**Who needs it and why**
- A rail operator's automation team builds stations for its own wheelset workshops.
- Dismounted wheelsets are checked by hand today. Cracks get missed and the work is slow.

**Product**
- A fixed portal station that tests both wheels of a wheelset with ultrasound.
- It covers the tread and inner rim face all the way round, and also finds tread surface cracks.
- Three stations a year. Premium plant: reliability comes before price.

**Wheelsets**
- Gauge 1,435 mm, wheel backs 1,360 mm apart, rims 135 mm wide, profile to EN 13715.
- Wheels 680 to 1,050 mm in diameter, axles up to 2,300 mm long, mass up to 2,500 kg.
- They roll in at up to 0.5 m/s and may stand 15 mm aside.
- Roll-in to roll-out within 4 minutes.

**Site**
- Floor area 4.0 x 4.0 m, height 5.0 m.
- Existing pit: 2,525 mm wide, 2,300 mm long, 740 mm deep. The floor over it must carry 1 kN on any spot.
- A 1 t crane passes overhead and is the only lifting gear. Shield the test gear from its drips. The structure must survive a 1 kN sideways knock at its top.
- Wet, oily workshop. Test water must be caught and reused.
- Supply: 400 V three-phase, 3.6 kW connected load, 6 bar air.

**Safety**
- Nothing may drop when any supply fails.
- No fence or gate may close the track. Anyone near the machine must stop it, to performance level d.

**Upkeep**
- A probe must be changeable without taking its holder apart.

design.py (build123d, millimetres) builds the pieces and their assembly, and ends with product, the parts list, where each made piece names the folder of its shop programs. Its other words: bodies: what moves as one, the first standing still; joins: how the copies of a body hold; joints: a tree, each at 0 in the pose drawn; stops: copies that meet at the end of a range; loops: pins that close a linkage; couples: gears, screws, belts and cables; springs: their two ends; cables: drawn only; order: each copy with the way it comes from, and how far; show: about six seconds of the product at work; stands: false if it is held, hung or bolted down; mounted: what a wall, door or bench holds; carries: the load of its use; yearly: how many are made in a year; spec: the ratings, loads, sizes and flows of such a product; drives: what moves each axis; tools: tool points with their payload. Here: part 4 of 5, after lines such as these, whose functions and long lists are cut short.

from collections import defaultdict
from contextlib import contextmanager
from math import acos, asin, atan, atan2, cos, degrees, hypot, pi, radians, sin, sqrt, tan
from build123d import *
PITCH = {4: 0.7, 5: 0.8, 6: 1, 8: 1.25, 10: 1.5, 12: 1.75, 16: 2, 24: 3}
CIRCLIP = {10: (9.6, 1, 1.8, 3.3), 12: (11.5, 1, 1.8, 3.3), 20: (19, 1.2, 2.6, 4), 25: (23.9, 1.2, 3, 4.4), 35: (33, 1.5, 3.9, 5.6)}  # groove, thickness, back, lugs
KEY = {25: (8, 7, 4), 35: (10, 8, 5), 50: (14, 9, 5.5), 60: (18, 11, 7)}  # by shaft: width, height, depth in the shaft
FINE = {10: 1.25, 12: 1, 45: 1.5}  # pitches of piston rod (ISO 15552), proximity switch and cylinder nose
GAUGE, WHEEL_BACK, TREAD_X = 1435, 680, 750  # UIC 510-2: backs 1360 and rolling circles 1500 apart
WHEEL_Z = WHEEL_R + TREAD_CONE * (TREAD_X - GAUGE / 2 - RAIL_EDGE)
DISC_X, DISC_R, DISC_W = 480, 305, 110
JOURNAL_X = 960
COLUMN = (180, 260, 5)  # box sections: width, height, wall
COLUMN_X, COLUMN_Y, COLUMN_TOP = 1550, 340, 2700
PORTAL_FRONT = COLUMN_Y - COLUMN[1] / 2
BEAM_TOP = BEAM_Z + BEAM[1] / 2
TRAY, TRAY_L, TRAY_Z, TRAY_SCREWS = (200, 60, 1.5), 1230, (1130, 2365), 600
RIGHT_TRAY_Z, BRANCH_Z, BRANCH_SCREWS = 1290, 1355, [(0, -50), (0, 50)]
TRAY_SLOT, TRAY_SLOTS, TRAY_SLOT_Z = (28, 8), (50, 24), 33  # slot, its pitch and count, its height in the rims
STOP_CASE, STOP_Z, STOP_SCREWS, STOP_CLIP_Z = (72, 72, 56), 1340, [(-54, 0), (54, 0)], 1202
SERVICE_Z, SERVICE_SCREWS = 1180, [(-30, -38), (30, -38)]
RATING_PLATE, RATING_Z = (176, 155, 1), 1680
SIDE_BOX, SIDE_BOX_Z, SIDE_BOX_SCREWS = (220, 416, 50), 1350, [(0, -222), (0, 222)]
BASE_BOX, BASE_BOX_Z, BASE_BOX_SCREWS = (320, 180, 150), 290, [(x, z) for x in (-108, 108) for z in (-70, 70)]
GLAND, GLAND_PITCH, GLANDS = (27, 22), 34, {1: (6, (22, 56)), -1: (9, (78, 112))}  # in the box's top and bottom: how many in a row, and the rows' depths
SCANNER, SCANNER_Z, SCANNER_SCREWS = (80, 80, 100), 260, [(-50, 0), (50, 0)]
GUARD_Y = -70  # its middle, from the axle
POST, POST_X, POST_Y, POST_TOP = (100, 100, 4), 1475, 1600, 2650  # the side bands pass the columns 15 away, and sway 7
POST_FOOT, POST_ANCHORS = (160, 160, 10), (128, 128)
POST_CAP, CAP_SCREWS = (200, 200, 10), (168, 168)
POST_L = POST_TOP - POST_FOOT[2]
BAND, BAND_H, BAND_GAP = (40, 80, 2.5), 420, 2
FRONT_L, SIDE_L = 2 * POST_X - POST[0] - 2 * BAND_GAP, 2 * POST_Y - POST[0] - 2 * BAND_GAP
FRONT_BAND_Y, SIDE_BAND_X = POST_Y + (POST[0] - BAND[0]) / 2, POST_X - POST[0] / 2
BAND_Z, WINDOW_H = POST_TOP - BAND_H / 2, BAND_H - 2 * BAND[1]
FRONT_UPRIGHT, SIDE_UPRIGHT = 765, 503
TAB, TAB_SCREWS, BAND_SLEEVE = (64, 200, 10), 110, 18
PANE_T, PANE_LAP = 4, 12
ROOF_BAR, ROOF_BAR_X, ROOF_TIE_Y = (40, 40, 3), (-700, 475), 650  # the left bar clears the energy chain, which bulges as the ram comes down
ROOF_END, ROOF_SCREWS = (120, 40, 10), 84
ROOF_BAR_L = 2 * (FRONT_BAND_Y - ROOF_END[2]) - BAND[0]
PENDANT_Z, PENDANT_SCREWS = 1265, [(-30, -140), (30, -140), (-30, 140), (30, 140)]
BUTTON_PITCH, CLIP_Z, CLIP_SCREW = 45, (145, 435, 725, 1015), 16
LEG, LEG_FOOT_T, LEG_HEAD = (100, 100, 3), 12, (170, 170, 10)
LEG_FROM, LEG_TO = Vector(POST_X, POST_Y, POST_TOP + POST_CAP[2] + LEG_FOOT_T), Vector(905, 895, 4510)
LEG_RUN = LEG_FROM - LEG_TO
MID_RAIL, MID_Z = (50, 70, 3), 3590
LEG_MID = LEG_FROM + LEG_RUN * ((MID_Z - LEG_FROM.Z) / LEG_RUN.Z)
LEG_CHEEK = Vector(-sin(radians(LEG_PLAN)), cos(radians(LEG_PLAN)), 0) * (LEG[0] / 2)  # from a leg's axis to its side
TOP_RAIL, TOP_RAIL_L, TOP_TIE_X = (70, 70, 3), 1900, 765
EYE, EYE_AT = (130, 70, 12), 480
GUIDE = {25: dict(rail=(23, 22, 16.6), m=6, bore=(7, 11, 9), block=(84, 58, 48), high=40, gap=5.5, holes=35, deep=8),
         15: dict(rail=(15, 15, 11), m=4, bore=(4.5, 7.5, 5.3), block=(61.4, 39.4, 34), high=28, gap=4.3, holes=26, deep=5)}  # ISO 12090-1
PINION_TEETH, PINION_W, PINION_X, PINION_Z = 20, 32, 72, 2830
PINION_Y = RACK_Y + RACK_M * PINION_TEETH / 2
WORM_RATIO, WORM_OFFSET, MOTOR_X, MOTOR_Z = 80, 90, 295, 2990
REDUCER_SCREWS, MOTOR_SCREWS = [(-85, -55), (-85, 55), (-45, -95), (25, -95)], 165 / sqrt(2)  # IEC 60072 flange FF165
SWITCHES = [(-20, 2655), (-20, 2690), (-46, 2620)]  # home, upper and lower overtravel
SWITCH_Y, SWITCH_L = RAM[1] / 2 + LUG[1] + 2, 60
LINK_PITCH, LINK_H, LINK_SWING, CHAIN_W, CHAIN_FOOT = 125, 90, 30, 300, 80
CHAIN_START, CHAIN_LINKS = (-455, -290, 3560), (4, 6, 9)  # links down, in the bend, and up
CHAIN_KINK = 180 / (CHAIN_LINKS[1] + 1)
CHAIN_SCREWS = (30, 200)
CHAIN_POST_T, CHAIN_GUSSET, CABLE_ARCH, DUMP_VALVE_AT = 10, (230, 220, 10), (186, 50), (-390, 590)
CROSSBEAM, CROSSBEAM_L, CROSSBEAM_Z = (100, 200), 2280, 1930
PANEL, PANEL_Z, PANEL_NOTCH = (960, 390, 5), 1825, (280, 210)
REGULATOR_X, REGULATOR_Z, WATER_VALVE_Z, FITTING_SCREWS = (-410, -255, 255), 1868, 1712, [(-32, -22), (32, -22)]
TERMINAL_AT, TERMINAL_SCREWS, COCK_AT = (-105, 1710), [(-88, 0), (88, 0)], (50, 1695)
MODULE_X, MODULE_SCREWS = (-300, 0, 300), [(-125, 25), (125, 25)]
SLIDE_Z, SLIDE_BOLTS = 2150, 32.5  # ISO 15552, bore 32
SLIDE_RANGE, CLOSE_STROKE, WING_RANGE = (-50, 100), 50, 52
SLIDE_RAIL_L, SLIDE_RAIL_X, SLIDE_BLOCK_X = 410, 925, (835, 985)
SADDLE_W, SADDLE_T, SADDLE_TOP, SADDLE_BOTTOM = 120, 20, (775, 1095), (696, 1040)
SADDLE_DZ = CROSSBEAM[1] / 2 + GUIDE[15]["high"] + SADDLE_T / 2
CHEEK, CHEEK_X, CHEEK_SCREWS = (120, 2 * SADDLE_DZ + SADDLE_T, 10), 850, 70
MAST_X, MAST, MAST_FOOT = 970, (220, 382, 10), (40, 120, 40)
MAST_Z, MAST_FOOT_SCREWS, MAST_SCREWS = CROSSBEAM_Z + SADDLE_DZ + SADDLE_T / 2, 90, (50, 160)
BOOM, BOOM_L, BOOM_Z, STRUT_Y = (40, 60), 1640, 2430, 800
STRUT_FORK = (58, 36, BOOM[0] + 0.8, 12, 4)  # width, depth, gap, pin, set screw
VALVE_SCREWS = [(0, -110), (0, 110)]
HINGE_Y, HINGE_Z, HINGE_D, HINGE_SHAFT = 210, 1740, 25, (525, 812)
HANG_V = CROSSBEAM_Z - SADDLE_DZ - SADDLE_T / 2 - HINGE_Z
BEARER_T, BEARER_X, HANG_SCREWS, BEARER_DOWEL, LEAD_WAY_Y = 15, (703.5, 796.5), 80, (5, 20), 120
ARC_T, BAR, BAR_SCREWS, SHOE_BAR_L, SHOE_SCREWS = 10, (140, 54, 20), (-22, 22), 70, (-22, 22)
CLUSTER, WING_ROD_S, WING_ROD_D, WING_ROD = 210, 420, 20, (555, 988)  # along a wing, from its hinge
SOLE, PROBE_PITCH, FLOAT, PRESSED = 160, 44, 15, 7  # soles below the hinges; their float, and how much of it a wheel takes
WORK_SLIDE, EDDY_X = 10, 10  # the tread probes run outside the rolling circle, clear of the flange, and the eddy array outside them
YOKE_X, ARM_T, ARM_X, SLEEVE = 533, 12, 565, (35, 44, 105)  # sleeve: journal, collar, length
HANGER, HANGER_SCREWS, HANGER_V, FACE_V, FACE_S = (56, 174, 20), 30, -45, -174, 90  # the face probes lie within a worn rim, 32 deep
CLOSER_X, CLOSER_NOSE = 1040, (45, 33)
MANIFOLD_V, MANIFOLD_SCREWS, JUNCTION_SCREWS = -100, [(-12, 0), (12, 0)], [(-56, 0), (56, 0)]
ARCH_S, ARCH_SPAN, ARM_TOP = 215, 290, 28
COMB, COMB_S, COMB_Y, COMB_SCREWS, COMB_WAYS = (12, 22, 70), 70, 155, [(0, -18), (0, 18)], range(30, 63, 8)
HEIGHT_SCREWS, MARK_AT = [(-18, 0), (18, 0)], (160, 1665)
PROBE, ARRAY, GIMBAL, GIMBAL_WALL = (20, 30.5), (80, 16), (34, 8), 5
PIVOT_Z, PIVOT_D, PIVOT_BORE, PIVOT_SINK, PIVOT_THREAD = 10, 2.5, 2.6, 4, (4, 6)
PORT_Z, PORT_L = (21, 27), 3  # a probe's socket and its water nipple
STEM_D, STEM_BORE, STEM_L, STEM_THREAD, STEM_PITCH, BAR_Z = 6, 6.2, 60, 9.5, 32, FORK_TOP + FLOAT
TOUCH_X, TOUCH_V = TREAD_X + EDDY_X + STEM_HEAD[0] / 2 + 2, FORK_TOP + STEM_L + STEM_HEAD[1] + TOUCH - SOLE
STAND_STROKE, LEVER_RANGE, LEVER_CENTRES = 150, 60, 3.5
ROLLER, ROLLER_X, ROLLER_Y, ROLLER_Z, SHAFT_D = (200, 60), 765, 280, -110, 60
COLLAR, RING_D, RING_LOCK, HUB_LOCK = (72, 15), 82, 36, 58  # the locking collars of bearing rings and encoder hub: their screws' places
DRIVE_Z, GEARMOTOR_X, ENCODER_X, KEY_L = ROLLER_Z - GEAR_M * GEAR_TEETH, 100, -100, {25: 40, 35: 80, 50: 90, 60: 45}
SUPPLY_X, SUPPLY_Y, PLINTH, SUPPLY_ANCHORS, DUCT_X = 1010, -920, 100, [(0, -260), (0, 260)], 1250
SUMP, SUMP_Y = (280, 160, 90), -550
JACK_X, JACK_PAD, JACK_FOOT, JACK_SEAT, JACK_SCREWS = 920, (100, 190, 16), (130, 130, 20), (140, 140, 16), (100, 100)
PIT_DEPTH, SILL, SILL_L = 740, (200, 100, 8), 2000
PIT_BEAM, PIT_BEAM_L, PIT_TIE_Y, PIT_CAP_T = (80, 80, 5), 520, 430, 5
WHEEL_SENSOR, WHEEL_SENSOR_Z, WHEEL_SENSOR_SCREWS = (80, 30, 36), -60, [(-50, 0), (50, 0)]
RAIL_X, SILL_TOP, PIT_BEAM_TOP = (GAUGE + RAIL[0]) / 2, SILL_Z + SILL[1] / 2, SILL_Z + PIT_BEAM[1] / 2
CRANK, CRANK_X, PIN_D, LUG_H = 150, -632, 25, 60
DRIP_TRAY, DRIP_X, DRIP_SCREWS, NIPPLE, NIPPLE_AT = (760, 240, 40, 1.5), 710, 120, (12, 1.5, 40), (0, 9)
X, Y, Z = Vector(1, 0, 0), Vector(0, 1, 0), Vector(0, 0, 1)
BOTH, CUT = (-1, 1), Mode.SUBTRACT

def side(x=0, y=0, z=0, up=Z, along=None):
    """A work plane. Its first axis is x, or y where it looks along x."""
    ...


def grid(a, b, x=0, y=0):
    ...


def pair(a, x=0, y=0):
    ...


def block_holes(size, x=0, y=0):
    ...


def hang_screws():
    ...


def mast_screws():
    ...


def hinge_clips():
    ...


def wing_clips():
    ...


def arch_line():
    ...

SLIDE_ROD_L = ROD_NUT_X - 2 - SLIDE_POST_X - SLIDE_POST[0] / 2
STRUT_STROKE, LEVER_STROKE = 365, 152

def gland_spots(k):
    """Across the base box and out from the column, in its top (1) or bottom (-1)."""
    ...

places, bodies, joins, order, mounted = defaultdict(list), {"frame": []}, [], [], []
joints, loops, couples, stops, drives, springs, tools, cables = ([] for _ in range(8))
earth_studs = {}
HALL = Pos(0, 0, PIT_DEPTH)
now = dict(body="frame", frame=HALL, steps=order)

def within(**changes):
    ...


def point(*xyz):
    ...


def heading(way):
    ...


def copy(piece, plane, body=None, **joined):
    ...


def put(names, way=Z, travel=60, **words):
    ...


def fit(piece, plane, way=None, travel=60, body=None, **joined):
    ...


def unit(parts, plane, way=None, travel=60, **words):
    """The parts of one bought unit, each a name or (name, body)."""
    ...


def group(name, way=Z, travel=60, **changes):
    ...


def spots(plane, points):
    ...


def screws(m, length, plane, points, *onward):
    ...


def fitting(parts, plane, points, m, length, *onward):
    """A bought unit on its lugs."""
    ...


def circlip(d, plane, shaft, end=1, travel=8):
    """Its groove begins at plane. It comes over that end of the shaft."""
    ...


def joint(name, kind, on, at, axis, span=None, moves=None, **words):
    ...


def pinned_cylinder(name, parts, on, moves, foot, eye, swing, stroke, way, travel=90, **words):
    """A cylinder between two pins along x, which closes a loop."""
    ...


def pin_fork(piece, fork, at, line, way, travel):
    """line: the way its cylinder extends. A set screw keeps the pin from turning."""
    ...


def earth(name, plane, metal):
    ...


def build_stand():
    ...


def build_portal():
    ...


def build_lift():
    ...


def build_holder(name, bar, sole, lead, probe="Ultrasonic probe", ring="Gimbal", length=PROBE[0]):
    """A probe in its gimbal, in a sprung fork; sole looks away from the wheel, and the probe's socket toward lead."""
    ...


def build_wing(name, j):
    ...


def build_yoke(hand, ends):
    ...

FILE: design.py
def build_carrier(hand, front):
    """Drawn for the right side; front is the sign of y on the side of the button box."""
    carrier, ends, rods = now["body"], ((front, "front"), (-front, "rear")), {}
    under, bar_z = CROSSBEAM_Z - SADDLE_DZ, HINGE_Z - SOLE + BAR_Z + BAR[2] / 2
    bar = fit("Shoe bar", side(TREAD_X, 0, bar_z, -Z))
    build_holder(f"{hand} eddy", bar, side(TREAD_X + EDDY_X, 0, HINGE_Z - SOLE, Z, Y), X, "Eddy probe", "Array gimbal", ARRAY[0])
    fitting(["Height sensor"], side(TREAD_X, -front * SHOE_BAR_L / 2, bar_z, -Y * front, X * front), HEIGHT_SCREWS, 4, 12)
    for k, x in zip(BOTH, BEARER_X):
        bearer = fit("Bearer", side(x, 0, HINGE_Z, -X * front, -Y * front), X * k)
        screws(5, 25, side(x + k * BEARER_T / 2, 0, bar_z, X * k), [(y, 0) for y in SHOE_SCREWS])
        fit("Bearer dowel", side(x, 0, HINGE_Z + HANG_V - BEARER_DOWEL[1] / 2), press=bearer)
    touch = Vector(0, -front * STEM_PITCH / 2, HINGE_Z + TOUCH_V)  # it sees the head of a stem rise
    inner, outer = (side(*(touch + X * BEARER_X[1]), X * k).offset(BEARER_T / 2) for k in BOTH)
    fit("Switch nut", inner, Z, 100)
    fit("Limit switch", side(*touch, X).offset(TOUCH_X))
    fit("Switch nut", outer, travel=35)
    for j in BOTH:
        fitting(["Lead comb"], side(BEARER_X[1] + BEARER_T / 2, j * COMB_Y, HINGE_Z, X), COMB_SCREWS, 4, 12)
    with group(f"{hand} saddle bottom"):
        fit("Saddle bottom", side(sum(SADDLE_BOTTOM) / 2, 0, under, -Z))
        saddle_blocks(-1)
    fit("Closer bracket", side(CLOSER_X - BEARER_T / 2, 0, HINGE_Z, X), -Z)
    screws(6, 30, side(z=under + SADDLE_T / 2), hang_screws())
    fit("Water manifold", side(CLOSER_X - BEARER_T, 0, HINGE_Z + MANIFOLD_V, -X, -Y), -Z)
    screws(6, 25, side(CLOSER_X, 0, HINGE_Z + MANIFOLD_V, X), MANIFOLD_SCREWS)
    fitting(["Probe junction"], side(CLOSER_X, 0, HINGE_Z + MANIFOLD_V, X), JUNCTION_SCREWS, 5, 16)
    joint(f"{hand} close", "slide", carrier, (YOKE_X, 0, HINGE_Z), X, (0, CLOSE_STROKE), f"{hand} yoke")
    for j, end in ends:
        wing, hinge = f"{hand} {end} wing", side(0, j * HINGE_Y, HINGE_Z, X, -Z)
        joint(wing, "hinge", carrier, hinge.offset(TREAD_X).origin, -X * j, (0, WING_RANGE))
        with group(wing, Y * j, 80, body=wing):
            rods[j] = build_wing(f"{hand} {end}", j)
        shaft = fit("Hinge shaft", hinge.offset(HINGE_SHAFT[0]), -X, 130)
        for k, x, tip in zip(BOTH, hinge_clips(), HINGE_SHAFT):
            circlip(HINGE_D, hinge.offset(x), shaft, k, abs(tip - x) + 5)
    with group(f"{hand} yoke", -X, 130, body=f"{hand} yoke"):
        build_yoke(hand, ends)
    fit("Closer nut", side(CLOSER_X - BEARER_T, 0, HINGE_Z, -X), Y * front, 80)
    closer = unit(["Closer cylinder", ("Closer piston", f"{hand} yoke")], side(CLOSER_X, 0, HINGE_Z, -X), X, 520)
    with within(body=f"{hand} yoke"):
        screws(10, 25, side(YOKE_X, 0, HINGE_Z, -X), [(0, 0)])
    drives.append({"joint": f"{hand} close", "by": closer, "rated": 290, "peak": 790, "speed": 30})  # at 3 and 6 bar, against 1 bar that opens
    with group(f"{hand} saddle top"):
        fit("Saddle top", side(sum(SADDLE_TOP) / 2, 0, CROSSBEAM_Z + SADDLE_DZ))
        saddle_blocks(1)
        fit("Mast foot", side(MAST_X, 0, MAST_Z + MAST_FOOT[2] / 2))
        screws(8, 55, side(MAST_X, 0, MAST_Z + MAST_FOOT[2], Z, Y), pair(MAST_FOOT_SCREWS))
        for j in BOTH:
            fit("Saddle cheek", side(CHEEK_X, j * (SADDLE_W + CHEEK[2]) / 2, CROSSBEAM_Z, Y * j))
            screws(8, 20, side(CHEEK_X, j * (SADDLE_W / 2 + CHEEK[2]), CROSSBEAM_Z + SADDLE_DZ, Y * j), pair(CHEEK_SCREWS))
    for j in BOTH:
        screws(8, 20, side(CHEEK_X, j * (SADDLE_W / 2 + CHEEK[2]), under, Y * j), pair(CHEEK_SCREWS))
    for k in BOTH:
        cheek = side(MAST_X, 0, MAST_Z, X * k, Y * k).offset(MAST_FOOT[0] / 2)
        fit("Mast plate", cheek.offset(MAST[2] / 2))
        if k < 0:
            fit("Boom", side(MAST_X, 0, BOOM_Z, -Y), X)
        screws(8, 25, cheek.offset(MAST[2]), mast_screws())
    fitting(["Carrier valves"], side(MAST_X, 0, BOOM_Z + BOOM[1] / 2), VALVE_SCREWS, 4, 12)
    for j, end in ends:
        wing, top, eye = f"{hand} {end} wing", Vector(MAST_X, j * STRUT_Y, BOOM_Z), Vector(MAST_X, j * (HINGE_Y + WING_ROD_S), HINGE_Z)
        strut = pinned_cylinder(f"{hand} {end} strut", ("Strut cylinder", "Strut piston"), carrier, wing, top, eye, 5, STRUT_STROKE, X,
                                turn={"at": point(eye), "axis": heading(-X * j), "angle": 8})  # pushed onto the rod, then swung up to the boom
        drives.append({"joint": wing, "by": strut, "rated": 110, "peak": 220, "speed": 30})  # lifting, at 3 and 6 bar
        with within(body=f"{hand} {end} strut barrel"):
            pin_fork("Strut pin", STRUT_FORK, top, eye - top, -X, 70)
        with within(body=wing):
            circlip(WING_ROD_D, side(wing_clips()[-1], eye.Y, HINGE_Z, X, -Y * j), rods[j])
    tools.append({"on": f"Shoe bar-{len(places['Shoe bar'])}", "at": point(TREAD_X, 0, HINGE_Z - SOLE), "payload_kg": 5})  # leads and water; the stand bears the wheelset


def saddle_blocks(k):
    seat = side(z=CROSSBEAM_Z + k * CROSSBEAM[1] / 2, up=Z * k)
    put([copy("Slide block", spot) for spot in spots(seat, [(x, 0) for x in SLIDE_BLOCK_X])], -Z * k)
    screws(4, 20, seat.offset(GUIDE[15]["high"] + SADDLE_T - 4.4), [p for x in SLIDE_BLOCK_X for p in block_holes(15, x)])


def build_band(name, plane, length, uprights, rails, panes, roof_bolts=()):
    """plane lies in the middle of the band, and looks out of the frame."""
    stations = [-(length - BAND[1]) / 2, *uprights, (length - BAND[1]) / 2]
    out, run, bolts = plane.z_dir, plane.x_dir, grid(length - BAND[1], TAB_SCREWS)
    with group(name, -out, 150):
        low = fit(rails[0], Plane(plane.origin - Z * (BAND_H - BAND[1]) / 2, Z.cross(run), run))
        posts = [fit("Band upright" if s in uprights else "Band end", Plane(plane.origin + run * s, out, Z), weld=low) for s in stations]
        high = fit(rails[1], Plane(plane.origin + Z * (BAND_H - BAND[1]) / 2, Z.cross(run), run), Z, weld=posts)
        if rails[0] == "Band side rail":
            for k, rail in zip(BOTH, (low, high)):
                for end in (run, -run):
                    fit("Band plug", side(*(plane.origin + Z * k * (BAND_H - BAND[1]) / 2), end, Z.cross(end)).offset((length - BAND[2]) / 2), weld=rail)
        for spot, member in zip(spots(Plane(plane.origin, run, run.cross(Z)), [*bolts, *roof_bolts]), [posts[0]] * 2 + [posts[-1]] * 2 + [high] * len(roof_bolts)):
            fit("Band sleeve", spot, weld=member)
        for piece, a, b in zip(panes, stations, stations[1:]):  # on glazing tape
            fit(piece, Plane(plane.origin + run * (a + b) / 2, run, -out).offset((BAND[0] + PANE_T) / 2), glue=[low, high])
    return high, bolts


def build_guard():
    for i, hand in zip(BOTH, HANDS):
        for j, end in zip(BOTH, ENDS):
            axis = side(i * POST_X, j * POST_Y)
            with group(f"{hand} {end} post"):
                foot = fit("Post foot", axis.offset(POST_FOOT[2] / 2))
                post = fit("Control post" if i < 0 and j < 0 else "Post", axis.offset(POST_TOP - POST_L / 2), weld=foot)
                fit("Post cap", axis.offset(POST_TOP + POST_CAP[2] / 2), weld=post)
                if i < 0 < j:
                    earth("guard", side(i * POST_X, j * POST_Y - 66, POST_FOOT[2]), foot)
                reach, behind = (POST[0] + TAB[0]) / 2, (BAND[0] + TAB[2]) / 2
                fit("Band tab", side(i * (POST_X - reach), j * (FRONT_BAND_Y - behind), BAND_Z, Y, -X * i), -X * i, weld=post)
                fit("Band tab", side(i * (SIDE_BAND_X + behind), j * (POST_Y - reach), BAND_Z, X, -Y * j), -Y * j, weld=post)
            mounted.extend([foot, *put([copy("Post anchor", spot) for spot in spots(axis.offset(POST_FOOT[2]), grid(*POST_ANCHORS))], Z, 90)])
    rails, roof_bolts = {}, [p for x in ROOF_BAR_X for p in pair(ROOF_SCREWS, x, (BAND_H - ROOF_BAR[1]) / 2)]
    for i, hand in zip(BOTH, HANDS):
        plane = side(i * SIDE_BAND_X, 0, BAND_Z, X * i)
        rails[hand], bolts = build_band(f"{hand} band", plane, SIDE_L, (-SIDE_UPRIGHT, SIDE_UPRIGHT), ["Band side rail"] * 2, ["Side pane"] * 3)
        screws(10, 50, side(i * SIDE_BAND_X, 0, BAND_Z, -X * i).offset(BAND[0] / 2), bolts)
    for j, end in zip(BOTH, ENDS):
        plane = side(0, j * FRONT_BAND_Y, BAND_Z, Y * j)
        rails[end], bolts = build_band(f"{end} band", plane, FRONT_L, (-FRONT_UPRIGHT, 0, FRONT_UPRIGHT), ("Band bottom rail", "Band top rail"),
                                       ("Outer pane", "Middle pane", "Middle pane", "Outer pane"), roof_bolts)
        order[-1]["from"] = heading(Y * j)
        screws(10, 50, plane.offset(BAND[0] / 2), bolts)
    z, middle, deck = POST_TOP - ROOF_BAR[1] / 2, sum(ROOF_BAR_X) / 2, POST_TOP + PANE_T / 2
    with group("roof frame", Z):
        bars = [fit("Roof bar", side(ROOF_BAR_X[0], 0, z, Y))]
        ties = [fit("Roof tie", side(middle, j * ROOF_TIE_Y, z, X), weld=bars) for j in BOTH]
        bars.append(fit("Roof bar", side(ROOF_BAR_X[1], 0, z, Y), X, weld=ties))
        for x, bar in zip(ROOF_BAR_X, bars):
            for j in BOTH:
                fit("Roof bar end", side(x, j * (ROOF_BAR_L + ROOF_END[2]) / 2, z, Y * j), weld=bar)
    for j, end, tie in zip(BOTH, ENDS, ties):
        screws(10, 50, side(0, j * (FRONT_BAND_Y + BAND[0] / 2), z, Y * j), [(x, 0) for x, _ in roof_bolts])
        fit("Middle roof pane", side(middle, j * (FRONT_BAND_Y + ROOF_TIE_Y) / 2, deck), glue=[tie, rails[end]])
        for i, hand, x, bar in zip(BOTH, HANDS, ROOF_BAR_X, bars):
            fit(f"{hand.title()} roof pane", side(x, 0, deck, Z * i * j, X * i), Z, glue=[bar, rails[hand]])


def build_top_frame():
    legs, top_z = {}, LEG_TO.Z + LEG_HEAD[2] + TOP_RAIL[1] / 2

    def corner(v, i, j):
        return Vector(i * v.X, j * v.Y, v.Z)

    with group("top frame", Z, 1900):
        rails = [fit("Top rail", side(0, -LEG_TO.Y, top_z, X))]
        ties = [fit("Top tie", side(i * TOP_TIE_X, 0, top_z, Y), weld=rails) for i in BOTH]
        rails.append(fit("Top rail", side(0, LEG_TO.Y, top_z, X), Y, weld=ties))
        for j, rail in zip(BOTH, rails):
            for i in BOTH:
                fit("Top rail cap", side(i * (TOP_RAIL_L + TOP_RAIL[2]) / 2, j * LEG_TO.Y, top_z, X * i, Y * i), weld=rail)
                head = fit("Leg head", side(*corner(LEG_TO, i, j)).offset(LEG_HEAD[2] / 2), -Z, weld=rail)
                up = -corner(LEG_RUN, i, j).normalized()
                back = (Z - up * up.Z).normalized()
                legs[i, j] = fit("Leg", Plane(corner(LEG_FROM + LEG_TO, i, j) / 2, back, up), -Z, weld=head)
                fit("Leg foot", side(*corner(LEG_FROM, i, j)).offset(-LEG_FOOT_T / 2), -Z, weld=legs[i, j])
                if i != j:
                    fit("Lifting eye", Plane(corner(LEG_FROM, i, j) + up * EYE_AT - back * LEG[0] / 2, up, back.cross(up)), -back, weld=legs[i, j])
        for k in BOTH:
            fit("Middle rail", side(0, k * (LEG_MID + LEG_CHEEK).Y, MID_Z, X, Y * k), Y * k, 100, weld=[legs[i, k] for i in BOTH])
            fit("Middle tie", side(k * (LEG_MID - LEG_CHEEK).X, 0, MID_Z, Y, X * k), X * k, 100, weld=[legs[k, j] for j in BOTH])
    for x, y in grid(*CAP_SCREWS):
        screws(10, 20, side(x, y, POST_TOP, -Z), grid(2 * POST_X, 2 * POST_Y), Vector(x, y))


def chain_headings():
    down, bend, up = CHAIN_LINKS
    return [-90] * down + [CHAIN_KINK * (k + 1) - 90 for k in range(bend)] + [90] * up


def chain_links():
    links, at = [], Vector(CHAIN_START)
    for angle in chain_headings():
        links.append(Plane(at, X.rotate(Axis.Y, -angle), -Y))
        at += links[-1].x_dir * LINK_PITCH
    return links


CHAIN_BODIES = ["frame", *(f"link {n}" for n in range(1, sum(CHAIN_LINKS) - 1)), "ram"]


def build_chain():
    links, angles = chain_links(), chain_headings()
    for n, (link, body) in enumerate(zip(links, CHAIN_BODIES)):
        put([copy("Chain link" if body.startswith("link") else "Chain end", link, body)], in_place="opened")
        if body.startswith("link"):
            bent = angles[n] - angles[n - 1]
            joint(body, "hinge", CHAIN_BODIES[n - 1], link.origin, -Y, (-bent - 1, LINK_SWING - bent), limp=n > 1)
    loops.append({"between": CHAIN_BODIES[-2:], "at": point(links[-1].origin), "axis": heading(Y)})
    for link, body in ((links[0], "frame"), (links[-1], "ram")):
        with within(body=body):
            screws(8, 25, Plane(link.from_local_coords((LINK_PITCH / 2, CHAIN_FOOT + CHAIN_POST_T)), link.x_dir, link.y_dir), grid(*CHAIN_SCREWS))

def build_controls():
    for i in BOTH:
        stop = side(i * COLUMN_X, PORTAL_FRONT, STOP_Z, -Y, -X * i)
        put([copy("Stop case", stop), copy("Stop mushroom", stop.offset(STOP_CASE[2]))], -Y)
        screws(5, 10, stop.offset(4), STOP_SCREWS, -Y * 300)
        fitting(["Safety scanner"], side(i * (COLUMN_X - COLUMN[0] / 2), COLUMN_Y, SCANNER_Z, -X * i, -Y * i), SCANNER_SCREWS, 5, 10, -X * i * 200)
    fit("Rating plate", side(-COLUMN_X, PORTAL_FRONT - RATING_PLATE[2] / 2, RATING_Z, -Y), glue="Left column-1")
    fitting(["Service unit"], side(-COLUMN_X, PORTAL_FRONT, SERVICE_Z, -Y), SERVICE_SCREWS, 5, 10)
    fitting(["Base box"], side(-COLUMN_X - COLUMN[0] / 2, COLUMN_Y, BASE_BOX_Z, -X, -Y), BASE_BOX_SCREWS, 6, 12, -X * 200)
    fitting(["Water box"], side(COLUMN_X - COLUMN[0] / 2, COLUMN_Y, SIDE_BOX_Z, -X, -Y), SIDE_BOX_SCREWS, 6, 12, -X * 200)
    for seat in [*(side(-COLUMN_X - COLUMN[0] / 2, COLUMN_Y, z, -X, Z) for z in TRAY_Z), side(COLUMN_X, COLUMN_Y + COLUMN[1] / 2, RIGHT_TRAY_Z, Y, Z)]:
        fit("Cable tray", seat)
        screws(6, 12, seat.offset(TRAY[2]), pair(TRAY_SCREWS))
    rim = side(-COLUMN_X - COLUMN[0] / 2 - TRAY_SLOT_Z, COLUMN_Y - TRAY[0] / 2, BRANCH_Z, -Y)
    fitting(["Branch box"], rim, BRANCH_SCREWS, 6, 16)
    put([copy("Tray nut", spot) for spot in spots(side(*rim.origin, Y).offset(TRAY[2]), BRANCH_SCREWS)], Y, 20)
    y, z = DUMP_VALVE_AT
    fitting(["Dump valve"], side(CHAIN_START[0] + CHAIN_FOOT + CHAIN_POST_T, y, BEAM_TOP + z, X), FITTING_SCREWS, 4, 12)
    post = side(-POST_X, GUARD_Y - POST_Y - POST[1] / 2, 0, -Y)
    box, = spots(post, [(0, PENDANT_Z)])
    buttons = spots(box.offset(62), [(0, BUTTON_PITCH * (2.5 - n)) for n in range(6)])
    kinds = ("Box mushroom", "Black button", "Black button", "Black button", "Green button", "Black button")
    put([copy("Button box", box), copy("Stop collar", buttons[0]), *map(copy, kinds, buttons)], -Y)
    screws(4, 12, box.offset(6), PENDANT_SCREWS)
    for clip in [*spots(post, [(0, z) for z in CLIP_Z]), side(COLUMN_X, PORTAL_FRONT, STOP_CLIP_Z, -Y)]:
        fitting(["Cable clip"], clip, [(CLIP_SCREW, 0)], 4, 8)


def load_wheelset():
    with within(body="wheelset"):
        axle = [copy("Axle", side(z=WHEEL_Z, up=X)), *(copy("Brake disc", side(x, 0, WHEEL_Z, X)) for x in (-DISC_X, 0, DISC_X))]
        for i in BOTH:
            axle += [copy(piece, side(i * x, 0, WHEEL_Z, X * i)) for piece, x in (("Wheel", WHEEL_BACK), ("Wheel web", WHEEL_BACK), ("Axle bearing", JOURNAL_X))]
        put(axle, Z, 150)
    joint("wheelset", "turn-slide", "frame", (0, 0, WHEEL_Z), Z, (0, STAND_STROKE), about=heading(X), loose=True)


HANDS, ENDS = ("left", "right"), ("front", "rear")
support_rollers = build_stand()
with within(frame=HALL * Pos(0, GUARD_Y)):
    build_guard()
build_portal()
build_lift()
build_chain()
with within(frame=HALL * Pos(0, GUARD_Y)):
    build_top_frame()
build_controls()
load_wheelset()


# ---------------------------------------------------------------- cables and hoses
GREY, BLACK, RED, BLUE, AMBER = "#8d9296 rubber", "black rubber", "#c4563c rubber", "#3f6fa8 rubber", "#b89a4a rubber"
EARTH = "#9bb22a rubber"
TRAY_X, PORT_Y = -COLUMN_X - COLUMN[0] / 2 - 22, -CROSSBEAM[0] / 2 - PANEL[2] - 26
ON_BEAM, BOX_X = BEAM_TOP + 16, TRAY_X - 48


def on(body, *corners):
    return [(body, Vector(corner)) for corner in corners]


def lay(d, finish, way, bend=None):
    """A line from corner to corner, each of them rounded."""
    def station(body, at, toward):
        return [body, [round(v, 1) for v in point(at)], [round(v, 3) for v in heading(toward)]]

    through = [station(*way[0], way[1][1] - way[0][1])]
    for n, ((_, a), (body, b), (_, c)) in enumerate(zip(way, way[1:], way[2:])):
        reach = min(bend or 5 * d, (0.9 if n == 0 else 0.48) * (b - a).length, (0.9 if n == len(way) - 3 else 0.48) * (c - b).length)
        through += [station(body, b - (b - a).normalized() * reach, b - a), station(body, b + (c - b).normalized() * reach, c - b)]
    cables.append({"d": d, "finish": finish, "through": through + [station(*way[-1], way[-1][1] - way[-2][1])]})


def gland(k, n, z):
    """Out of the base box's top (1) or bottom (-1) by its nth gland, as far as z."""
    across, out = gland_spots(k)[n]
    x, y = -COLUMN_X - COLUMN[0] / 2 - out, COLUMN_Y + across
    return on("frame", (x, y, BASE_BOX_Z + k * (BASE_BOX[1] / 2 + GLAND[1])), (x, y, z))


def into_the_tray(n, y, out=0):
    return gland(1, n, 470) + on("frame", (TRAY_X - out, y, 640))


def up_the_tray(y, out=0, n=None):
    """n: its gland, if it starts in the base box."""
    x, z = TRAY_X - out, ON_BEAM + out
    return ([] if n is None else into_the_tray(n, y, out)) + on("frame", (x, y, z), (x + 100, y, z))


def from_the_duct(n, z, y):
    """Under the floor to the pit's wall, and along it as far as y."""
    way = gland(-1, n, z)
    return way + on("frame", (-DUCT_X, way[-1][1].Y, z), (-DUCT_X, y, z))


def from_the_service_unit(port, y, out=0):
    """Into the tray, and up."""
    (ahead, high), x = port, BOX_X - 45
    start = (PORTAL_FRONT - ahead, SERVICE_Z + high)
    return on("frame", (-COLUMN_X - 85, *start), (x, *start), (x, y, start[1] + 20), (TRAY_X - out, y, start[1] + 140)) + up_the_tray(y, out)


def from_the_water_box(x, z):
    """Down the right column's tray, and under the floor."""
    return on("frame", (1430, 450, x - 200), (1430, 580, x - 200), (x, 570, 1230), (x, 500, 1100), (x, 500, 60), (x, 780, 60), (x, 780, z))


def lay_trunks():
    """Up the tray, through the chain, round a loop in front of the ram, down its front and out to the crossbeam."""
    def data(i):
        return on("ram", (i * 90, -155, 2210), (i * 220, -135, 2110), (i * MODULE_X[2], -20, 2105), (i * MODULE_X[2], 86, 2105), (i * MODULE_X[2], 86, CROSSBEAM_Z + 91))

    def opening_air(i, hand):
        return on("ram", (i * 110, -175, 2200), (i * 310, -150, 2080), (i * 560, -110, 2215), (i * 800, -110, 2205)) + on(
            f"{hand} carrier", (i * CHEEK_X, -95, 2060), (i * CHEEK_X, -95, 1860), (i * 960, -180, 1790), (i * 1200, -180, 1790), (i * 1310, -110, 1850),
            (i * 1390, 0, 1810), (i * 1350, 0, HINGE_Z), (i * (CLOSER_X + 230), 0, HINGE_Z))

    water = on("ram", (60, -170, 2190), (160, -150, 2020), (165, -125, 1790), (COCK_AT[0], PORT_Y, 1790), (COCK_AT[0], PORT_Y, COCK_AT[1] + 22))
    air = on("ram", (10, -180, 2150), (10, -180, 1950), (10, -128, 1950))
    control = on("ram", (20, -195, 2180), (-110, -165, 2020), (-160, -125, 1900), (-160, -90, 1830), (-160, -90, TERMINAL_AT[1] + 55))
    trunks = [(15, GREY, data(-1)), (10, RED, opening_air(-1, "left")), (15, GREY, control), (10, GREY, air), (15, GREY, water), (10, RED, opening_air(1, "right")), (15, GREY, data(1))]
    links, (dump_y, dump_z) = chain_links(), DUMP_VALVE_AT
    for n, (d, finish, tail) in enumerate(trunks, -3):
        y, lane, x, swell = COLUMN_Y + 22 * n, CHAIN_START[1] - 34 * n, 13 * n, 8 * n
        rise = on("frame", (-230, y, ON_BEAM), (-230, y, 3290), (-230, lane, 3310), (-275, lane, 3520), (-275, lane, 3700), (CHAIN_START[0], lane, 3700))
        chain = [(body, Vector(link.origin.X, lane, link.origin.Z)) for link, body in zip(links[1:], CHAIN_BODIES[1:])]
        loop_y, end = (lane - 110) / 2, links[-1].origin.X
        loop = on("ram", (end, lane, 4340), (-15, loop_y, 4470 + swell), (-185 - swell, loop_y, 4465 + swell), (-290 - swell, loop_y, 4310),
                  (-265 - swell, loop_y, 4070), (x, -78, 3850), (x, -78, 2460), (x, -155, 2330))
        if tail is air:
            feed = on("frame", (-335, dump_y + 15, BEAM_TOP + dump_z + 45), (-335, dump_y + 15, 3750), (CHAIN_START[0], lane, 3750))
        elif tail is water:
            feed = from_the_water_box(1585, -400) + on("frame", (-1680, 780, -400), (-1680, 780, 90), (-1735, 560, 130), (-1735, 560, 520), (-1735, y, 620), (TRAY_X, y, 760)) + up_the_tray(y) + rise
        else:
            feed = (from_the_service_unit((38, 6 * n), y) if finish == RED else up_the_tray(y, 0, (n + 5) // 2)) + rise
        lay(d, finish, feed + chain + loop + tail, 80)


def lay_frame_lines():
    motor_y, face, outlet = PINION_Y - WORM_OFFSET, PORTAL_FRONT - STOP_CASE[2] / 2, STOP_CASE[1] / 2 + GLAND[1]
    for d, n, y, z, x in ((14, 5, 424, 3190, MOTOR_X + 140), (9, 6, 256, 3370, MOTOR_X + 59)):
        lay(d, BLACK, up_the_tray(y, 20, n) + on("frame", (x + 50, y, ON_BEAM + 20), (x + 50, y, z), (x + 50, motor_y, z), (x, motor_y, z)))
    for n, (x, z) in enumerate(SWITCHES):
        lay(5, BLACK, up_the_tray(360 + 8 * n, 20, (3, 9, 10)[n]) + on("frame", (-600, 490, ON_BEAM + 20), (x, 490, ON_BEAM + 20), (x, 490, 2700), (x, 260, z), (x, SWITCH_Y + SWITCH_L + 8, z)))
    lay(10, BLACK, on("frame", (-COLUMN_X, face, STOP_Z + outlet), (-COLUMN_X, face, 1510), (TRAY_X - 11, 215, 1510), (TRAY_X - 11, 215, BRANCH_Z + 40)), 55)
    lay(10, BLACK, on("frame", (TRAY_X - 11, 210, BRANCH_Z - 40), (TRAY_X - 11, 210, 1260), (-1725, 215, 1200), (-1725, 265, 1130), (TRAY_X - 20, 265, 1050)) + into_the_tray(0, 265, 20)[::-1])
    lay(10, BLACK, on("frame", (COLUMN_X, face, STOP_Z - outlet), (COLUMN_X, face, 1268), (COLUMN_X, PORTAL_FRONT - 6, 1232), (COLUMN_X, PORTAL_FRONT - 6, 1160),
                      (1435, face, 1160), (1435, COLUMN_Y - SIDE_BOX[0] / 2, 1160)), 32)
    lay(10, BLACK, from_the_water_box(1515, -440) + on("frame", (BOX_X, 780, -440)) + gland(-1, 7, -440)[::-1])
    lay(14, BLUE, from_the_water_box(1550, -260) + on("frame", (1550, SUPPLY_Y - 60, -260), (SUPPLY_X + 125, SUPPLY_Y - 60, -260)))
    x, top = COLUMN_X - COLUMN[0] / 2 - 25, SCANNER_Z + SCANNER[1] / 2
    lay(6, BLACK, gland(1, 11, 470) + on("frame", (-1696, 520, 490), (-1650, 520, 560), (-x, 520, 560), (-x, COLUMN_Y, 560), (-x, COLUMN_Y, top)))
    lay(6, BLACK, on("frame", (x, COLUMN_Y, SIDE_BOX_Z - SIDE_BOX[1] / 2), (x, COLUMN_Y, top)))
    lay(6, BLACK, into_the_tray(7, 285, 20) + on("frame", (TRAY_X - 20, 285, 1470), (-1725, 285, 1525), (-1725, face - 12, 1525), (-COLUMN_X, face - 12, 1515),
                                                 (-COLUMN_X, face - 12, 1440), (-COLUMN_X - 64, face, 1370), (-COLUMN_X - 64, face, SERVICE_Z + 68)))
    post = GUARD_Y - POST_Y - POST[1] / 2
    lay(11, BLACK, on("frame", (-POST_X, post - 22, PENDANT_Z - 176), (-POST_X, post - 22, 1075), (-POST_X, post - 6, 1040), (-POST_X, post - 6, 110), (-POST_X, post - 42, 40),
                      (-POST_X, post - 42, -120), (BOX_X, post - 42, -120)) + gland(-1, 0, -120)[::-1], 35)
    lay(10, BLUE, on("frame", (BOX_X - 10, 160, 0), (BOX_X - 10, 160, 500), (BOX_X - 10, PORTAL_FRONT - 15, SERVICE_Z - 12), (-COLUMN_X - 85, PORTAL_FRONT - 15, SERVICE_Z - 12)))
    y, z = DUMP_VALVE_AT
    for d, finish, x, feed in ((8, BLUE, -325, from_the_service_unit((15, 12), 325, 20)), (5, BLACK, -345, up_the_tray(305, 20, 8))):
        lay(d, finish, feed + on("frame", (x, x + 650, ON_BEAM + 20), (x, x + 650, 3260), (x, y, 3260), (x, y, BEAM_TOP + z - 45)))


def lay_earth_wires():
    def lug(body, name, way):
        return on(body, earth_studs[name] + way * 45, earth_studs[name] + way * 7)

    lay(5, EARTH, gland(-1, 8, 90) + lug("frame", "portal", -X))
    lay(5, EARTH, gland(-1, 17, -60) + on("frame", (BOX_X, 1300, -60), earth_studs["guard"] - Vector(0, 45, 74)) + lug("frame", "guard", -Y))
    lay(5, EARTH, from_the_duct(9, -560, 130) + on("frame", (-350, 130, -560)) + lug("frame", "sill", Z))
    lay(5, EARTH, lug("frame", "sill", X)[::-1] + on("frame", (-130, 130, -490)) + lug("cradle", "cradle", X), 90)
    lay(5, EARTH, on("ram", (-175, -65, TERMINAL_AT[1] + 55), (-175, -65, 2050)) + lug("ram", "ram", -X))


def lay_pit_lines():
    def across(n, z, y):
        """Behind the stand to the other wall."""
        return from_the_duct(n, z, 690) + on("frame", (DUCT_X, 690, z), (DUCT_X, y, z))

    box, floor, inlet = DRIVE_Z - 215, PLINTH - PIT_DEPTH, 50 - PIT_DEPTH
    lay(14, BLACK, gland(-1, 4, -480) + on("frame", (-DUCT_X, 340, -480), (-100, 340, -640)) + on("cradle", (340, 340, box - 20), (340, 205, box), (GEARMOTOR_X + 175, 205, box)))
    lay(7, BLACK, gland(-1, 3, -480) + on("frame", (-DUCT_X, 310, -480), (-250, 310, -590))
        + on("cradle", (ENCODER_X + 25, ROLLER_Y, DRIVE_Z - 165), (ENCODER_X + 25, ROLLER_Y, DRIVE_Z - 65)))
    for d, n, x, y, z in ((12, 1, 140, SUPPLY_Y - 90, floor + 290), (8, 2, 89, SUPPLY_Y + 110, floor + 305)):  # the power pack's motor and valves
        lay(d, BLACK, from_the_duct(n, z, y) + on("frame", (-SUPPLY_X - x, y, z)))
    for d, n, x, y, z in ((12, 14, SUPPLY_X + 150, SUPPLY_Y, -560), (5, 15, SUPPLY_X + 150, SUPPLY_Y, -530), (10, 16, SUPPLY_X + 45, SUMP_Y, -580), (5, 13, JACK_X + 42, 0, -500)):
        lay(d, BLACK, across(n, z, y) + on("frame", (x, y, z)))
    lay(5, BLACK, from_the_duct(10, -500, 0) + on("frame", (-JACK_X - 42, 0, -500)))
    for k, n, z in zip(BOTH, (5, 6), (-460, -448)):
        lay(5, BLACK, from_the_duct(n, z, 130) + on("frame", (-780, 130, z), (-780, k * PIT_TIE_Y, z), (CRANK_X - 31, k * PIT_TIE_Y, z)))
    for k, n, z in zip(BOTH, (11, 12), (-530, -545)):
        x = GAUGE / 2 - WHEEL_SENSOR[2]
        lay(5, BLACK, from_the_duct(n, z, -160) + on("frame", (k * (x - 30), -160, z), *((k * (x - out), y, WHEEL_SENSOR_Z) for out, y in ((30, -160), (30, 0), (0, 0)))))
    for level, jack_port, lever_port in ((floor + 210, -580, -520), (floor + 250, -420, -345)):
        for k in BOTH:
            lane, x = SUPPLY_Y + 80 - 15 * k, k * JACK_X
            lay(12, BLACK, on("frame", (100 - SUPPLY_X, lane, level), (k * 845, lane, level), (k * 845, -330, level), (x, -200, jack_port), (x, -42, jack_port)))
            lane, x, y = lane + 60, 10 * k - 815, k * PIT_TIE_Y
            lay(12, BLACK, on("frame", (100 - SUPPLY_X, lane, level), (x, lane, level + 16), (x, y, level + 16), (-730, y, lever_port), (CRANK_X - 31, y, lever_port)))
    for i in BOTH:  # each tray's hose falls all the way to the return pump's sump
        x, y, low, port = i * DRIP_X + NIPPLE_AT[0], -DRIP_TRAY[0] / 2 - NIPPLE[2], SILL_TOP + NIPPLE_AT[1], SUMP_Y + 50 * i
        behind = [(-835, -690, low - 15), (828, -690, inlet + 5), (828, port, inlet)]
        lay(14, BLUE, on("frame", (x, y, low), (x, y - 50, low), (i * 830, y - 50, low - 5), *(behind if i < 0 else [(820, port, inlet)]), (SUPPLY_X - SUMP[0] / 2, port, inlet)))
    lay(14, BLUE, on("frame", *((SUPPLY_X, y, z) for y, z in ((SUMP_Y, SUMP[2] + 140 - PIT_DEPTH), (SUMP_Y, floor + 235), (SUPPLY_Y + 240, floor + 235)))))


def lay_crossbeam_lines(i, hand):
    carrier, outlet, x = f"{hand} carrier", CROSSBEAM_Z - 92, REGULATOR_X[2]
    lay(8, AMBER, on("ram", (i * 77, -100, outlet), (i * 77, -100, 1795), (i * 175, -150, 1795), (i * 180, PORT_Y, REGULATOR_Z), (i * (x - 42), PORT_Y, REGULATOR_Z)))
    for valve, port in ((33, 602), (55, 812), (11, 850)):  # to the slide cylinder's two ends and its rod lock
        lay(6, GREY, on("ram", (i * valve, -100, outlet), (i * valve, -100, 1780), (i * (300 + valve), -150, 1780), (i * (310 + valve), -70, 2060), (i * (port - 90), -70, 2120),
                        (i * port, -70, SLIDE_Z), (i * port, -22.5, SLIDE_Z)))
    top = TERMINAL_AT[1] + 55
    lay(5, BLACK, on("ram", (TERMINAL_AT[0] + i * 40, -116, top), (TERMINAL_AT[0] + i * 40, -116, 1805), (i * 195, -140, 1810), (i * 200, -66, 2060), (i * 640, -70, 2135), (i * 640, -30, SLIDE_Z)))
    air = [(i * (x + 42), PORT_Y, REGULATOR_Z), (i * 325, PORT_Y, REGULATOR_Z), (i * 340, -160, 1830)]
    for d, finish, start, y in ((8, GREY, air, -64), (6, BLACK, [(TERMINAL_AT[0] + i * 20, -110, top), (TERMINAL_AT[0] + i * 20, -110, 1800)], 0)):
        lay(d, finish, on("ram", *start, (i * 470, -170, 1800), (i * 660, -140, 1920)) + on(carrier, (i * 790, -130, 2120), (i * 870, -120, 2330), (i * 870, y, 2506), (i * (MAST_X - 48), y, 2506)))
    last = max(i * seat for seat in REGULATOR_X) + 42
    lay(8, BLUE, on("ram", (i * last, PORT_Y, WATER_VALVE_Z), (i * 474, PORT_Y, WATER_VALVE_Z), (i * 474, -100, 1900), (i * 620, -110, 1940))
        + on(carrier, (i * 760, -90, 1850), (i * 822, -90, 1790), (i * 822, -70, 1700), (i * 860, 0, 1700), (i * 860, 0, HINGE_Z + MANIFOLD_V + 22)))
    for d, finish, y, port in ((6, GREY, -8, 1050), (4, BLACK, 8, 1064)):  # the closer's air and its reed switches
        lay(d, finish, on(carrier, (i * (MAST_X + 48), y, 2506), (i * port, y, 2506), (i * port, -120, 2150), (i * port, -120, HINGE_Z), (i * port, -28.5, HINGE_Z)))
    for d, socket, x in ((12, MODULE_X[2] + 84, 1075), (7, 84, 1105)):
        lay(d, GREY, on(carrier, (i * x, 32, HINGE_Z + MANIFOLD_V + 33), (i * x, 32, 1710), (i * x, 120, 1772), (i * 960, 120, 1835))
            + on("ram", (i * 640, 150, 1890), (i * 470, 130, 1780), (i * socket, 95, 1770), (i * socket, 95, CROSSBEAM_Z - 87)))


def lay_panel_lines():
    (x, z), (far, left, right) = COCK_AT, REGULATOR_X
    lay(8, BLUE, on("ram", (x, PORT_Y, z - 22), (x, PORT_Y, 1560), (left, PORT_Y, 1560), (left, PORT_Y, WATER_VALVE_Z - 22)), 90)
    lay(8, BLUE, on("ram", (left - 42, PORT_Y, WATER_VALVE_Z), (far + 42, PORT_Y, WATER_VALVE_Z)))
    lay(8, BLUE, on("ram", (left, PORT_Y, WATER_VALVE_Z + 22), (left, PORT_Y, 1812), (170, PORT_Y, 1812), (170, PORT_Y, WATER_VALVE_Z), (right - 42, PORT_Y, WATER_VALVE_Z)))
    for k, level, over in ((1, 1910, 1915), (-1, 1930, 1975)):  # through the outer regulator and back to the slides' valves
        lay(8, AMBER, on("ram", (-113, PORT_Y, level), (-150, PORT_Y, level), (-200, -110, over), (far + 75 * k, -110, over), (far + 75 * k, PORT_Y, REGULATOR_Z), (far + 42 * k, PORT_Y, REGULATOR_Z)))
    lay(8, GREY, on("ram", *((x, 69, CROSSBEAM_Z - drop) for x, drop in ((216, 87), (216, 140), (36, 140), (36, 87)))))  # on to the middle front end
    for n, seat in enumerate(REGULATOR_X):
        out = TERMINAL_AT[0] + 30 * (n - 1)
        lay(5, BLACK, on("ram", (out, -110, TERMINAL_AT[1] - 55), (out, -110, 1620), (seat, -122, 1620), (seat, -122, WATER_VALVE_Z - 30)))
    (x, z), y, out = MARK_AT, 12 - CROSSBEAM[0] / 2, TERMINAL_AT[0] + 60
    lay(4, BLACK, on("ram", (x, y, z + 22), (x, y, z + 60), (out, y, z + 60), (out, y, 1612), (out, -85, 1612), (out, -85, TERMINAL_AT[1] - 55)))
    lay(8, BLACK, on("ram", (TERMINAL_AT[0], -75, TERMINAL_AT[1] + 55), (TERMINAL_AT[0], -75, CROSSBEAM_Z - 35)))


def lay_wing_lines(hand, end, j):
    """In the carrier's own frame: air and switch lead to the strut, and a coaxial lead and a water hose to each probe."""
    carrier, wing, arm = f"{hand} carrier", f"{hand} {end} wing", f"{hand} {end} arm"
    top, eye = Vector(MAST_X, j * STRUT_Y, BOOM_Z), Vector(MAST_X, j * (HINGE_Y + WING_ROD_S), HINGE_Z)
    down, middle, level = (eye - top).normalized(), HINGE_Y + CLUSTER, HINGE_Z + MANIFOLD_V
    for d, finish, y, port in ((6, GREY, 52, 66), (4, BLACK, 64, 300), (6, GREY, 76, 614)):
        feed = on(carrier, (MAST_X + 48, j * y, 2506), (MAST_X + 75, j * y, 2506), (MAST_X + 60, j * 240, 2380), (MAST_X + 52, j * (STRUT_Y - 70), BOOM_Z + 10))
        lay(d, finish, feed + on(f"{hand} {end} strut barrel", top + X * 52, top + down * port + X * 52, top + down * port + X * 27))
    for d, finish, high, row in zip((3, 4), (BLACK, "#d9d6c8 rubber"), PORT_Z, (HINGE_Z - 5, HINGE_Z + 5)):
        x, z, port = ARM_X + BAR_Z - high, HINGE_Z - SOLE + high, PROBE[0] / 2 + PORT_L
        ways, back = [], HINGE_Z + FACE_V + port
        for n in range(3):
            y = middle + (n - 1) * PROBE_PITCH
            ways.append(on(wing, (TREAD_X, j * (y - port), z), (TREAD_X, j * (y - 26), z), (825, j * (y - 26), z)))
        y, window = middle - FACE_S, 1700 + high
        ways.append(on(arm, (x, j * y, back), (x, j * y, window)) + on(wing, (690, j * (y + 40), window), (835, j * (y + 40), window)))
        y, plane, foot = middle + FACE_S, ARM_X + ARM_T / 2 + high - 24, HINGE_Z + ARM_TOP
        arch = [(plane, j * (HINGE_Y + ARCH_S + s), foot + v) for s, v in arch_line()[1:-1]]
        mouths = [[(plane, j * (HINGE_Y + ARCH_S + k * s), foot + 14) for s in (75, 121)] for k in BOTH]
        ways.append(on(arm, (x, j * y, back), (x, j * (y - 30), foot + 14), *mouths[1], *arch, *reversed(mouths[0]), (620, j * (middle - 50), foot + 20))
                    + on(wing, (845, j * (middle - 50), foot + 20)))
        for way, out in zip(ways, COMB_WAYS):  # gripped by a comb on each side, they cross the hinge on its axis
            x_wing, x_fixed = TREAD_X + BAR[1] / 2 + ARC_T + out, BEARER_X[1] + BEARER_T / 2 + out
            way += on(wing, *((x_wing, j * (HINGE_Y + COMB_S + s), row) for s in (45, -45))) + on(carrier, *((x_fixed, j * (COMB_Y + s), row) for s in (40, -45)))
        y = HANGER[0] / 2 + 1
        ways.append(on(f"{hand} yoke", (x, j * y, back), (x, j * y, 1680)) + on(carrier, (660, j * LEAD_WAY_Y, row), (825, j * LEAD_WAY_Y, row)))
        for n, way in enumerate(ways):
            socket, row, throttle = CLOSER_X + 20 + 15 * (n // 2), level + 20 * BOTH[n % 2], CLOSER_X - BEARER_T - 22 - 25 * n
            lay(d, finish, way + on(carrier, *([(socket, j * 115, row), (socket, j * 58, row)] if d == 3 else [(throttle, j * 75, level), (throttle, j * 38, level)])), 8 * d)


def lay_sensor_lines(hand, j):
    """In the carrier's own frame, j toward the rear: the eddy array's cable, and the leads of height sensor and touch switch."""
    carrier, z, socket = f"{hand} carrier", HINGE_Z - SOLE + PORT_Z[0], (CLOSER_X + 65, HINGE_Z + MANIFOLD_V - 20)
    lay(6, BLACK, on(carrier, (TREAD_X + EDDY_X + PROBE[0] / 2 + PORT_L, 0, z), (815, 0, z), (830, j * 110, z), (socket[0], j * 115, socket[1]), (socket[0], j * 58, socket[1])))
    y, top = j * (SHOE_BAR_L / 2 + 12), HINGE_Z - SOLE + BAR_Z + BAR[2] / 2 + 22
    height = [(TREAD_X, y, top), (TREAD_X, y, top + 30), (TREAD_X, j * 100, HINGE_Z + 20), (TREAD_X, j * 100, 2300)]
    y, z = j * STEM_PITCH / 2, HINGE_Z + TOUCH_V
    touch = [(TOUCH_X + SWITCH_L + 8, y, z), (885, y, z), (885, j * 95, z), (885, j * 95, 2300)]
    for way, y in ((height, 74), (touch, 54)):
        lay(4, BLACK, on(carrier, *way, (885, j * y, 2506), (MAST_X - 48, j * y, 2506)))


lay_trunks()
lay_frame_lines()
lay_earth_wires()
lay_pit_lines()
lay_panel_lines()
for sign, which in zip(BOTH, HANDS):
    lay_crossbeam_lines(sign, which)
    with within(frame=HALL * Rot(0, 0, 90 - 90 * sign)):
        lay_wing_lines(which, "front", -sign)
        lay_wing_lines(which, "rear", sign)
        lay_sensor_lines(which, sign)


# ---------------------------------------------------------------- pieces
STEEL, ALU = "mild steel S235", "aluminium 6061-T6"
GREEN, YELLOW, ANODISED = "#43b53a paint", "#e59a12 paint", "anodised aluminium"
MADE = {
    (STEEL, GREEN): """Left column, Right column, Column foot, Column gusset, Column head, Beam seat, Portal beam, Beam cap, Column hatch, Post, Control post,
        Post foot, Post cap, Band tab, Band top rail, Band bottom rail, Band side rail, Band upright, Band end, Roof bar, Roof tie, Roof bar end, Leg, Leg foot,
        Leg head, Middle rail, Middle tie, Top rail, Top tie, Top rail cap, Lifting eye, Lift pad, Spacer flange, Spacer, Spacer foot, Drip roof, Chain post, Chain gusset,
        Sill, Pit beam, Pit tie, Pit lug, Pillar socket, Cradle beam, Jack pad, Cradle rib, Deck, Drift post, Torque arm, Rail post, End plate, Floor joist,
        Band sleeve, Band plug, Sill cap, Pit beam cap, Sill seat, Socket foot, Rail post foot, Rail prop, Grating ledge, Pillar pad, Pillar flange, Tether arm""",
    (STEEL, YELLOW): "Ram, Ram cap, Ram flange, Ram gusset, Rail strip, Chain arm, Bearing hood, Hood end, Hood wall",
    ("structural steel S355", YELLOW): "Ram lug",
    ("structural steel S355", GREEN): "Wheel lever, Lever crank, Lever hub, Track rail",
    ("structural steel S355", "chrome"): "Pillar",
    ("steel C45", "blackened steel"): "Drive gear, Driven shaft, Idler shaft, Lever pin",
    ("steel C45", "steel"): "Drive shaft, Lever shaft",
    ("alloy steel 42CrMo4", "steel"): "Support roller, Drift cone, Rack",
    ("alloy steel 42CrMo4", "blackened steel"): "Pinion",
    ("galvanised steel DX51D", "zinc steel"): "Cable tray",
    ("stainless steel 304", "stainless steel"): "Drip tray, Tray end, Tray outlet, Drain nipple, Shaft washer, Probe spring, Reducer shim",
    ("stainless spring steel 301", "stainless steel"): "Encoder tether",
    ("stainless steel 303", "stainless steel"): "Hinge shaft, Strut pin, Roller axle, Probe fork, Arm hub",
    ("stainless steel 420", "stainless steel"): "Wing rod",
    ("phosphor bronze", "bronze"): "Socket bush, Yoke sleeve",
    ("brass C360", "brass"): "Gimbal, Array gimbal",
    (ALU, ANODISED): """Lift plate, Guide bracket, Stop block, Slide post, Saddle bottom, Saddle cheek, Mast foot, Mast plate, Bearer, Closer bracket, Arc plate,
        Wing block, Tread bar, Shoe bar, Face hanger, Yoke, Face arm""",
    (ALU, "#1c1f26 anodised aluminium"): "Saddle top",
    ("aluminium 6063-T6", ANODISED): "Crossbeam, Boom",
    ("aluminium 5052-H32", ANODISED): "Valve panel, Rating plate, Front cover, Rear cover",
    ("acrylic", "clear"): "Middle pane, Outer pane, Side pane, Left roof pane, Right roof pane, Middle roof pane",
    ("acetal (POM)", "white plastic"): "Guide roller, Stem bush",
    ("acetal (POM)", "black plastic"): "Cable clamp, Arm bush",
}
pieces = {name.strip(): {"folder": name.strip().lower().replace(" ", "_"), "material": material, "finish": finish}
          for (material, finish), names in MADE.items() for name in names.split(",")}


def threads(m, plane, points, depth, male=False, pitches=PITCH):
    return [{"male": male, "d": m, "pitch": pitches[m], "from": list(spot.origin), "to": list(spot.offset(-depth).origin)} for spot in spots(plane, points)]


def stud(m, top, length, pitches=PITCH):
    return threads(m, side(z=top), [(0, 0)], length, True, pitches)


def collar_thread(z):
    return threads(8, side(RING_D / 2, 0, z, X), [(0, 0)], (RING_D - SHAFT_D) / 2)


def fork_thread(z, fork):
    width, depth, gap, pin, m = fork
    return threads(m, side((width + gap) / 4, depth / 2, z, Y), [(0, 0)], (depth - pin) / 2)


def buy(what, *parts, **words):
    """Each part of the unit: name, material, finish, grams and, if it has any, threads."""
    for name, material, finish, grams, *cut in parts:
        pieces[name] = {"bought": what, "material": material, "finish": finish, "grams": grams, **({"threads": cut[0]} if cut else {}), **words}


# Screws and set screws in tapped holes go in with medium thread locker
for kind, standard in (("Screw ", "ISO4762 "), ("Set screw ", "ISO4026 ")):
    pieces.update({name: {"bought": name.replace(kind, standard), "finish": "zinc steel"} for name in places if name.startswith(kind)})
pieces.update({"Bearing nut": {"bought": "ISO7040 M16"}, "Tray nut": {"bought": "ISO7040 M6"}, "Switch nut": {"bought": "ISO4035 M12x1"},
               "Rod nut": {"bought": "ISO4035 M10x1.25"}, "Cover screw": {"bought": "ISO7380 M6x12"}, "Flange dowel": {"bought": "ISO2338 10x32"},
               "Bracket dowel": {"bought": "ISO2338 8x32"}, "Bearer dowel": {"bought": "ISO2338 5x20"}})
buy("stainless hexagon-head screw M4 with full dog point 2.5 x 4, head 5.5 across flats and 2.4 high, made to order", ("Pivot pin", "stainless steel", "stainless steel", 1, stud(PIVOT_THREAD[0], 0, PIVOT_THREAD[1])))
buy("sealing ring DIN 7603 A 6 x 10 x 1, copper", ("Sealing ring", "copper", "copper", 0.4))
buy("earthing weld stud M6 x 16 with ring lug, lock washer and nut", ("Earth stud", "steel", "zinc steel", 12))
for d, (groove, t, *_) in CIRCLIP.items():
    buy(f"shaft circlip DIN 471 {d} x {t}, groove {groove} x {t + 0.1:g}", (f"Circlip {d}", "stainless spring steel", "stainless steel", round(d * d / 300, 1)), flexible=True)
for d, (w, h, _) in KEY.items():
    buy(f"parallel key {w} x {h} x {KEY_L[d]}, DIN 6885 A", (f"Key {d}", "steel C45", "steel", round(w * h * KEY_L[d] / 135)))
buy("T-slot nut for profile, slot 10, M8", ("Slot nut", "steel", "zinc steel", 17, threads(8, side(z=1.8), [(0, 0)], 9.3)))
buy("bonded concrete anchor M20 x 180 with nut and washer", ("Column anchor", "steel", "zinc steel", 520))
buy("bonded concrete anchor M12 x 110 with nut and washer", ("Post anchor", "steel", "zinc steel", 115))
buy("stainless shoulder screw 6 x 60, M5", ("Fork stem", "stainless steel", "stainless steel", 17, stud(5, 0, STEM_THREAD)))
buy("flanged plain bush 25 x 28 x 11.5, plastic", ("Wing bush", "PA6-GF30", "dark grey plastic", 3))
buy("strain-relief comb for ten lines of 3 to 4", ("Lead comb", "PA6", "black plastic", 20))
buy("warning pad of cellular rubber, striped yellow and black, for a wing's end", ("Wing pad", "rubber NR", "#e3c04a rubber", 25))
buy("warning pad of cellular rubber, striped yellow and black, for a 12 mm edge", ("Arm pad", "rubber NR", "#e3c04a rubber", 12))
buy("flanged plain bush 50 x 55 x 30, bronze with graphite", ("Lever bush", "bronze", "bronze", 125))
buy("saddle clip for cable 12", ("Cable clip", "PA6", "light grey plastic", 3))
buy("end cap for profile 100 x 200", ("Crossbeam cap", "PA6", "black plastic", 110))
buy("rubber buffer 40 x 30, M8 stud", ("Buffer", "rubber NR", "black rubber", 70, stud(8, 0, 23)))
buy("inductive proximity switch M12 x 1, 24 V, 4 mm", ("Limit switch", "brass", "nickel", 30, stud(12, SWITCH_L, SWITCH_L, FINE)))
buy("GRP floor grating, mesh 40, 30 high", ("Grating", "glass-fibre polyester", "#e3c04a plastic", 3100))
buy("stainless hold-down clip with spacer sleeve for GRP grating, mesh 40", ("Grating clip", "stainless steel", "stainless steel", 25))
buy("laser distance sensor IP67, 24 V, 50 to 600 mm, IO-Link", ("Height sensor", "aluminium", "black paint", 60))
buy("retro-reflective light switch IP67, 24 V, with magnetic reflector", ("Mark sensor", "PC", "black plastic", 50))
buy("inductive double wheel sensor IP68, 24 V, for the rail's side", ("Wheel sensor", "PBT-GF30", "black plastic", 250))
buy("safety laser scanner IP65, 24 V 4 W, field 3 m, 275 degrees, two outputs, PL d", ("Safety scanner", "aluminium", "black paint", 700))
buy("profile rail and carriages 25, standard, 1600 long, 26.5 kN", ("Lift rail", "bearing steel", "ground steel", 5130),
    ("Lift block", "bearing steel", "ground steel", 510, threads(6, side(z=40), block_holes(25), 8)))
buy("stainless profile rail and carriages 15, standard, 410 long, 11.4 kN", ("Slide rail", "stainless steel", "ground steel", 590),
    ("Slide block", "stainless steel", "ground steel", 180, threads(4, side(z=28), block_holes(15), 5)))

buy("worm gearbox size 90, 80:1, 280 N m, sealed, with bearing neck and keyed hollow output shaft 35",
    ("Lift reducer", "aluminium", "black paint", 12000, threads(10, side(0, -WORM_OFFSET, MOTOR_Z - PINION_Z), grid(MOTOR_SCREWS, MOTOR_SCREWS), 15)),
    ("Lift worm wheel", "steel", "steel", 6000), ("Lift worm", "hardened steel", "steel", 1800))
buy("servo motor 400 V 1 kW, 3.2 N m, 3000 rpm, with spring brake 24 V 8 N m and multiturn absolute encoder", ("Lift motor", "aluminium", "#4b545e paint", 9500),
    ("Lift rotor", "steel", "steel", 4500), ("Lift brake", "steel", "blackened steel", 1900), ("Lift encoder", "aluminium", "black plastic", 250),
    ("Motor hood", "aluminium", "#66727c paint", 700), ("Motor plate", "aluminium", ANODISED, 9))
buy("energy chain 90 x 300, pitch 125, radius 275, with end brackets", ("Chain link", "PA6-GF30", "#25272a plastic", 480),
    ("Chain end", "PA6-GF30", "#25272a plastic", 900, threads(8, side(LINK_PITCH / 2, CHAIN_FOOT, 0, Y), grid(*CHAIN_SCREWS), 20)))
buy("energy chain 36 x 38, radius 60, with end brackets", ("Small chain", "PA6-GF30", "black plastic", 220))
buy("air cylinder ISO 15552, 32 x 150, with spring-closed rod lock, position transmitter and end switches",
    ("Slide cylinder", "aluminium", ANODISED, 1150, threads(6, side(up=-Z), grid(SLIDE_BOLTS, SLIDE_BOLTS), 16)),
    ("Slide piston", "stainless steel", "chrome", 300, stud(10, SLIDE_ROD_L + 22, 22, FINE)))
buy("profile air cylinder 40 x 365, made to order with stop tube, fork end, rod eye and two reed switches", ("Strut cylinder", "aluminium", ANODISED, 1900, fork_thread(0, STRUT_FORK)),
    ("Strut piston", "stainless steel", "chrome", 1100))
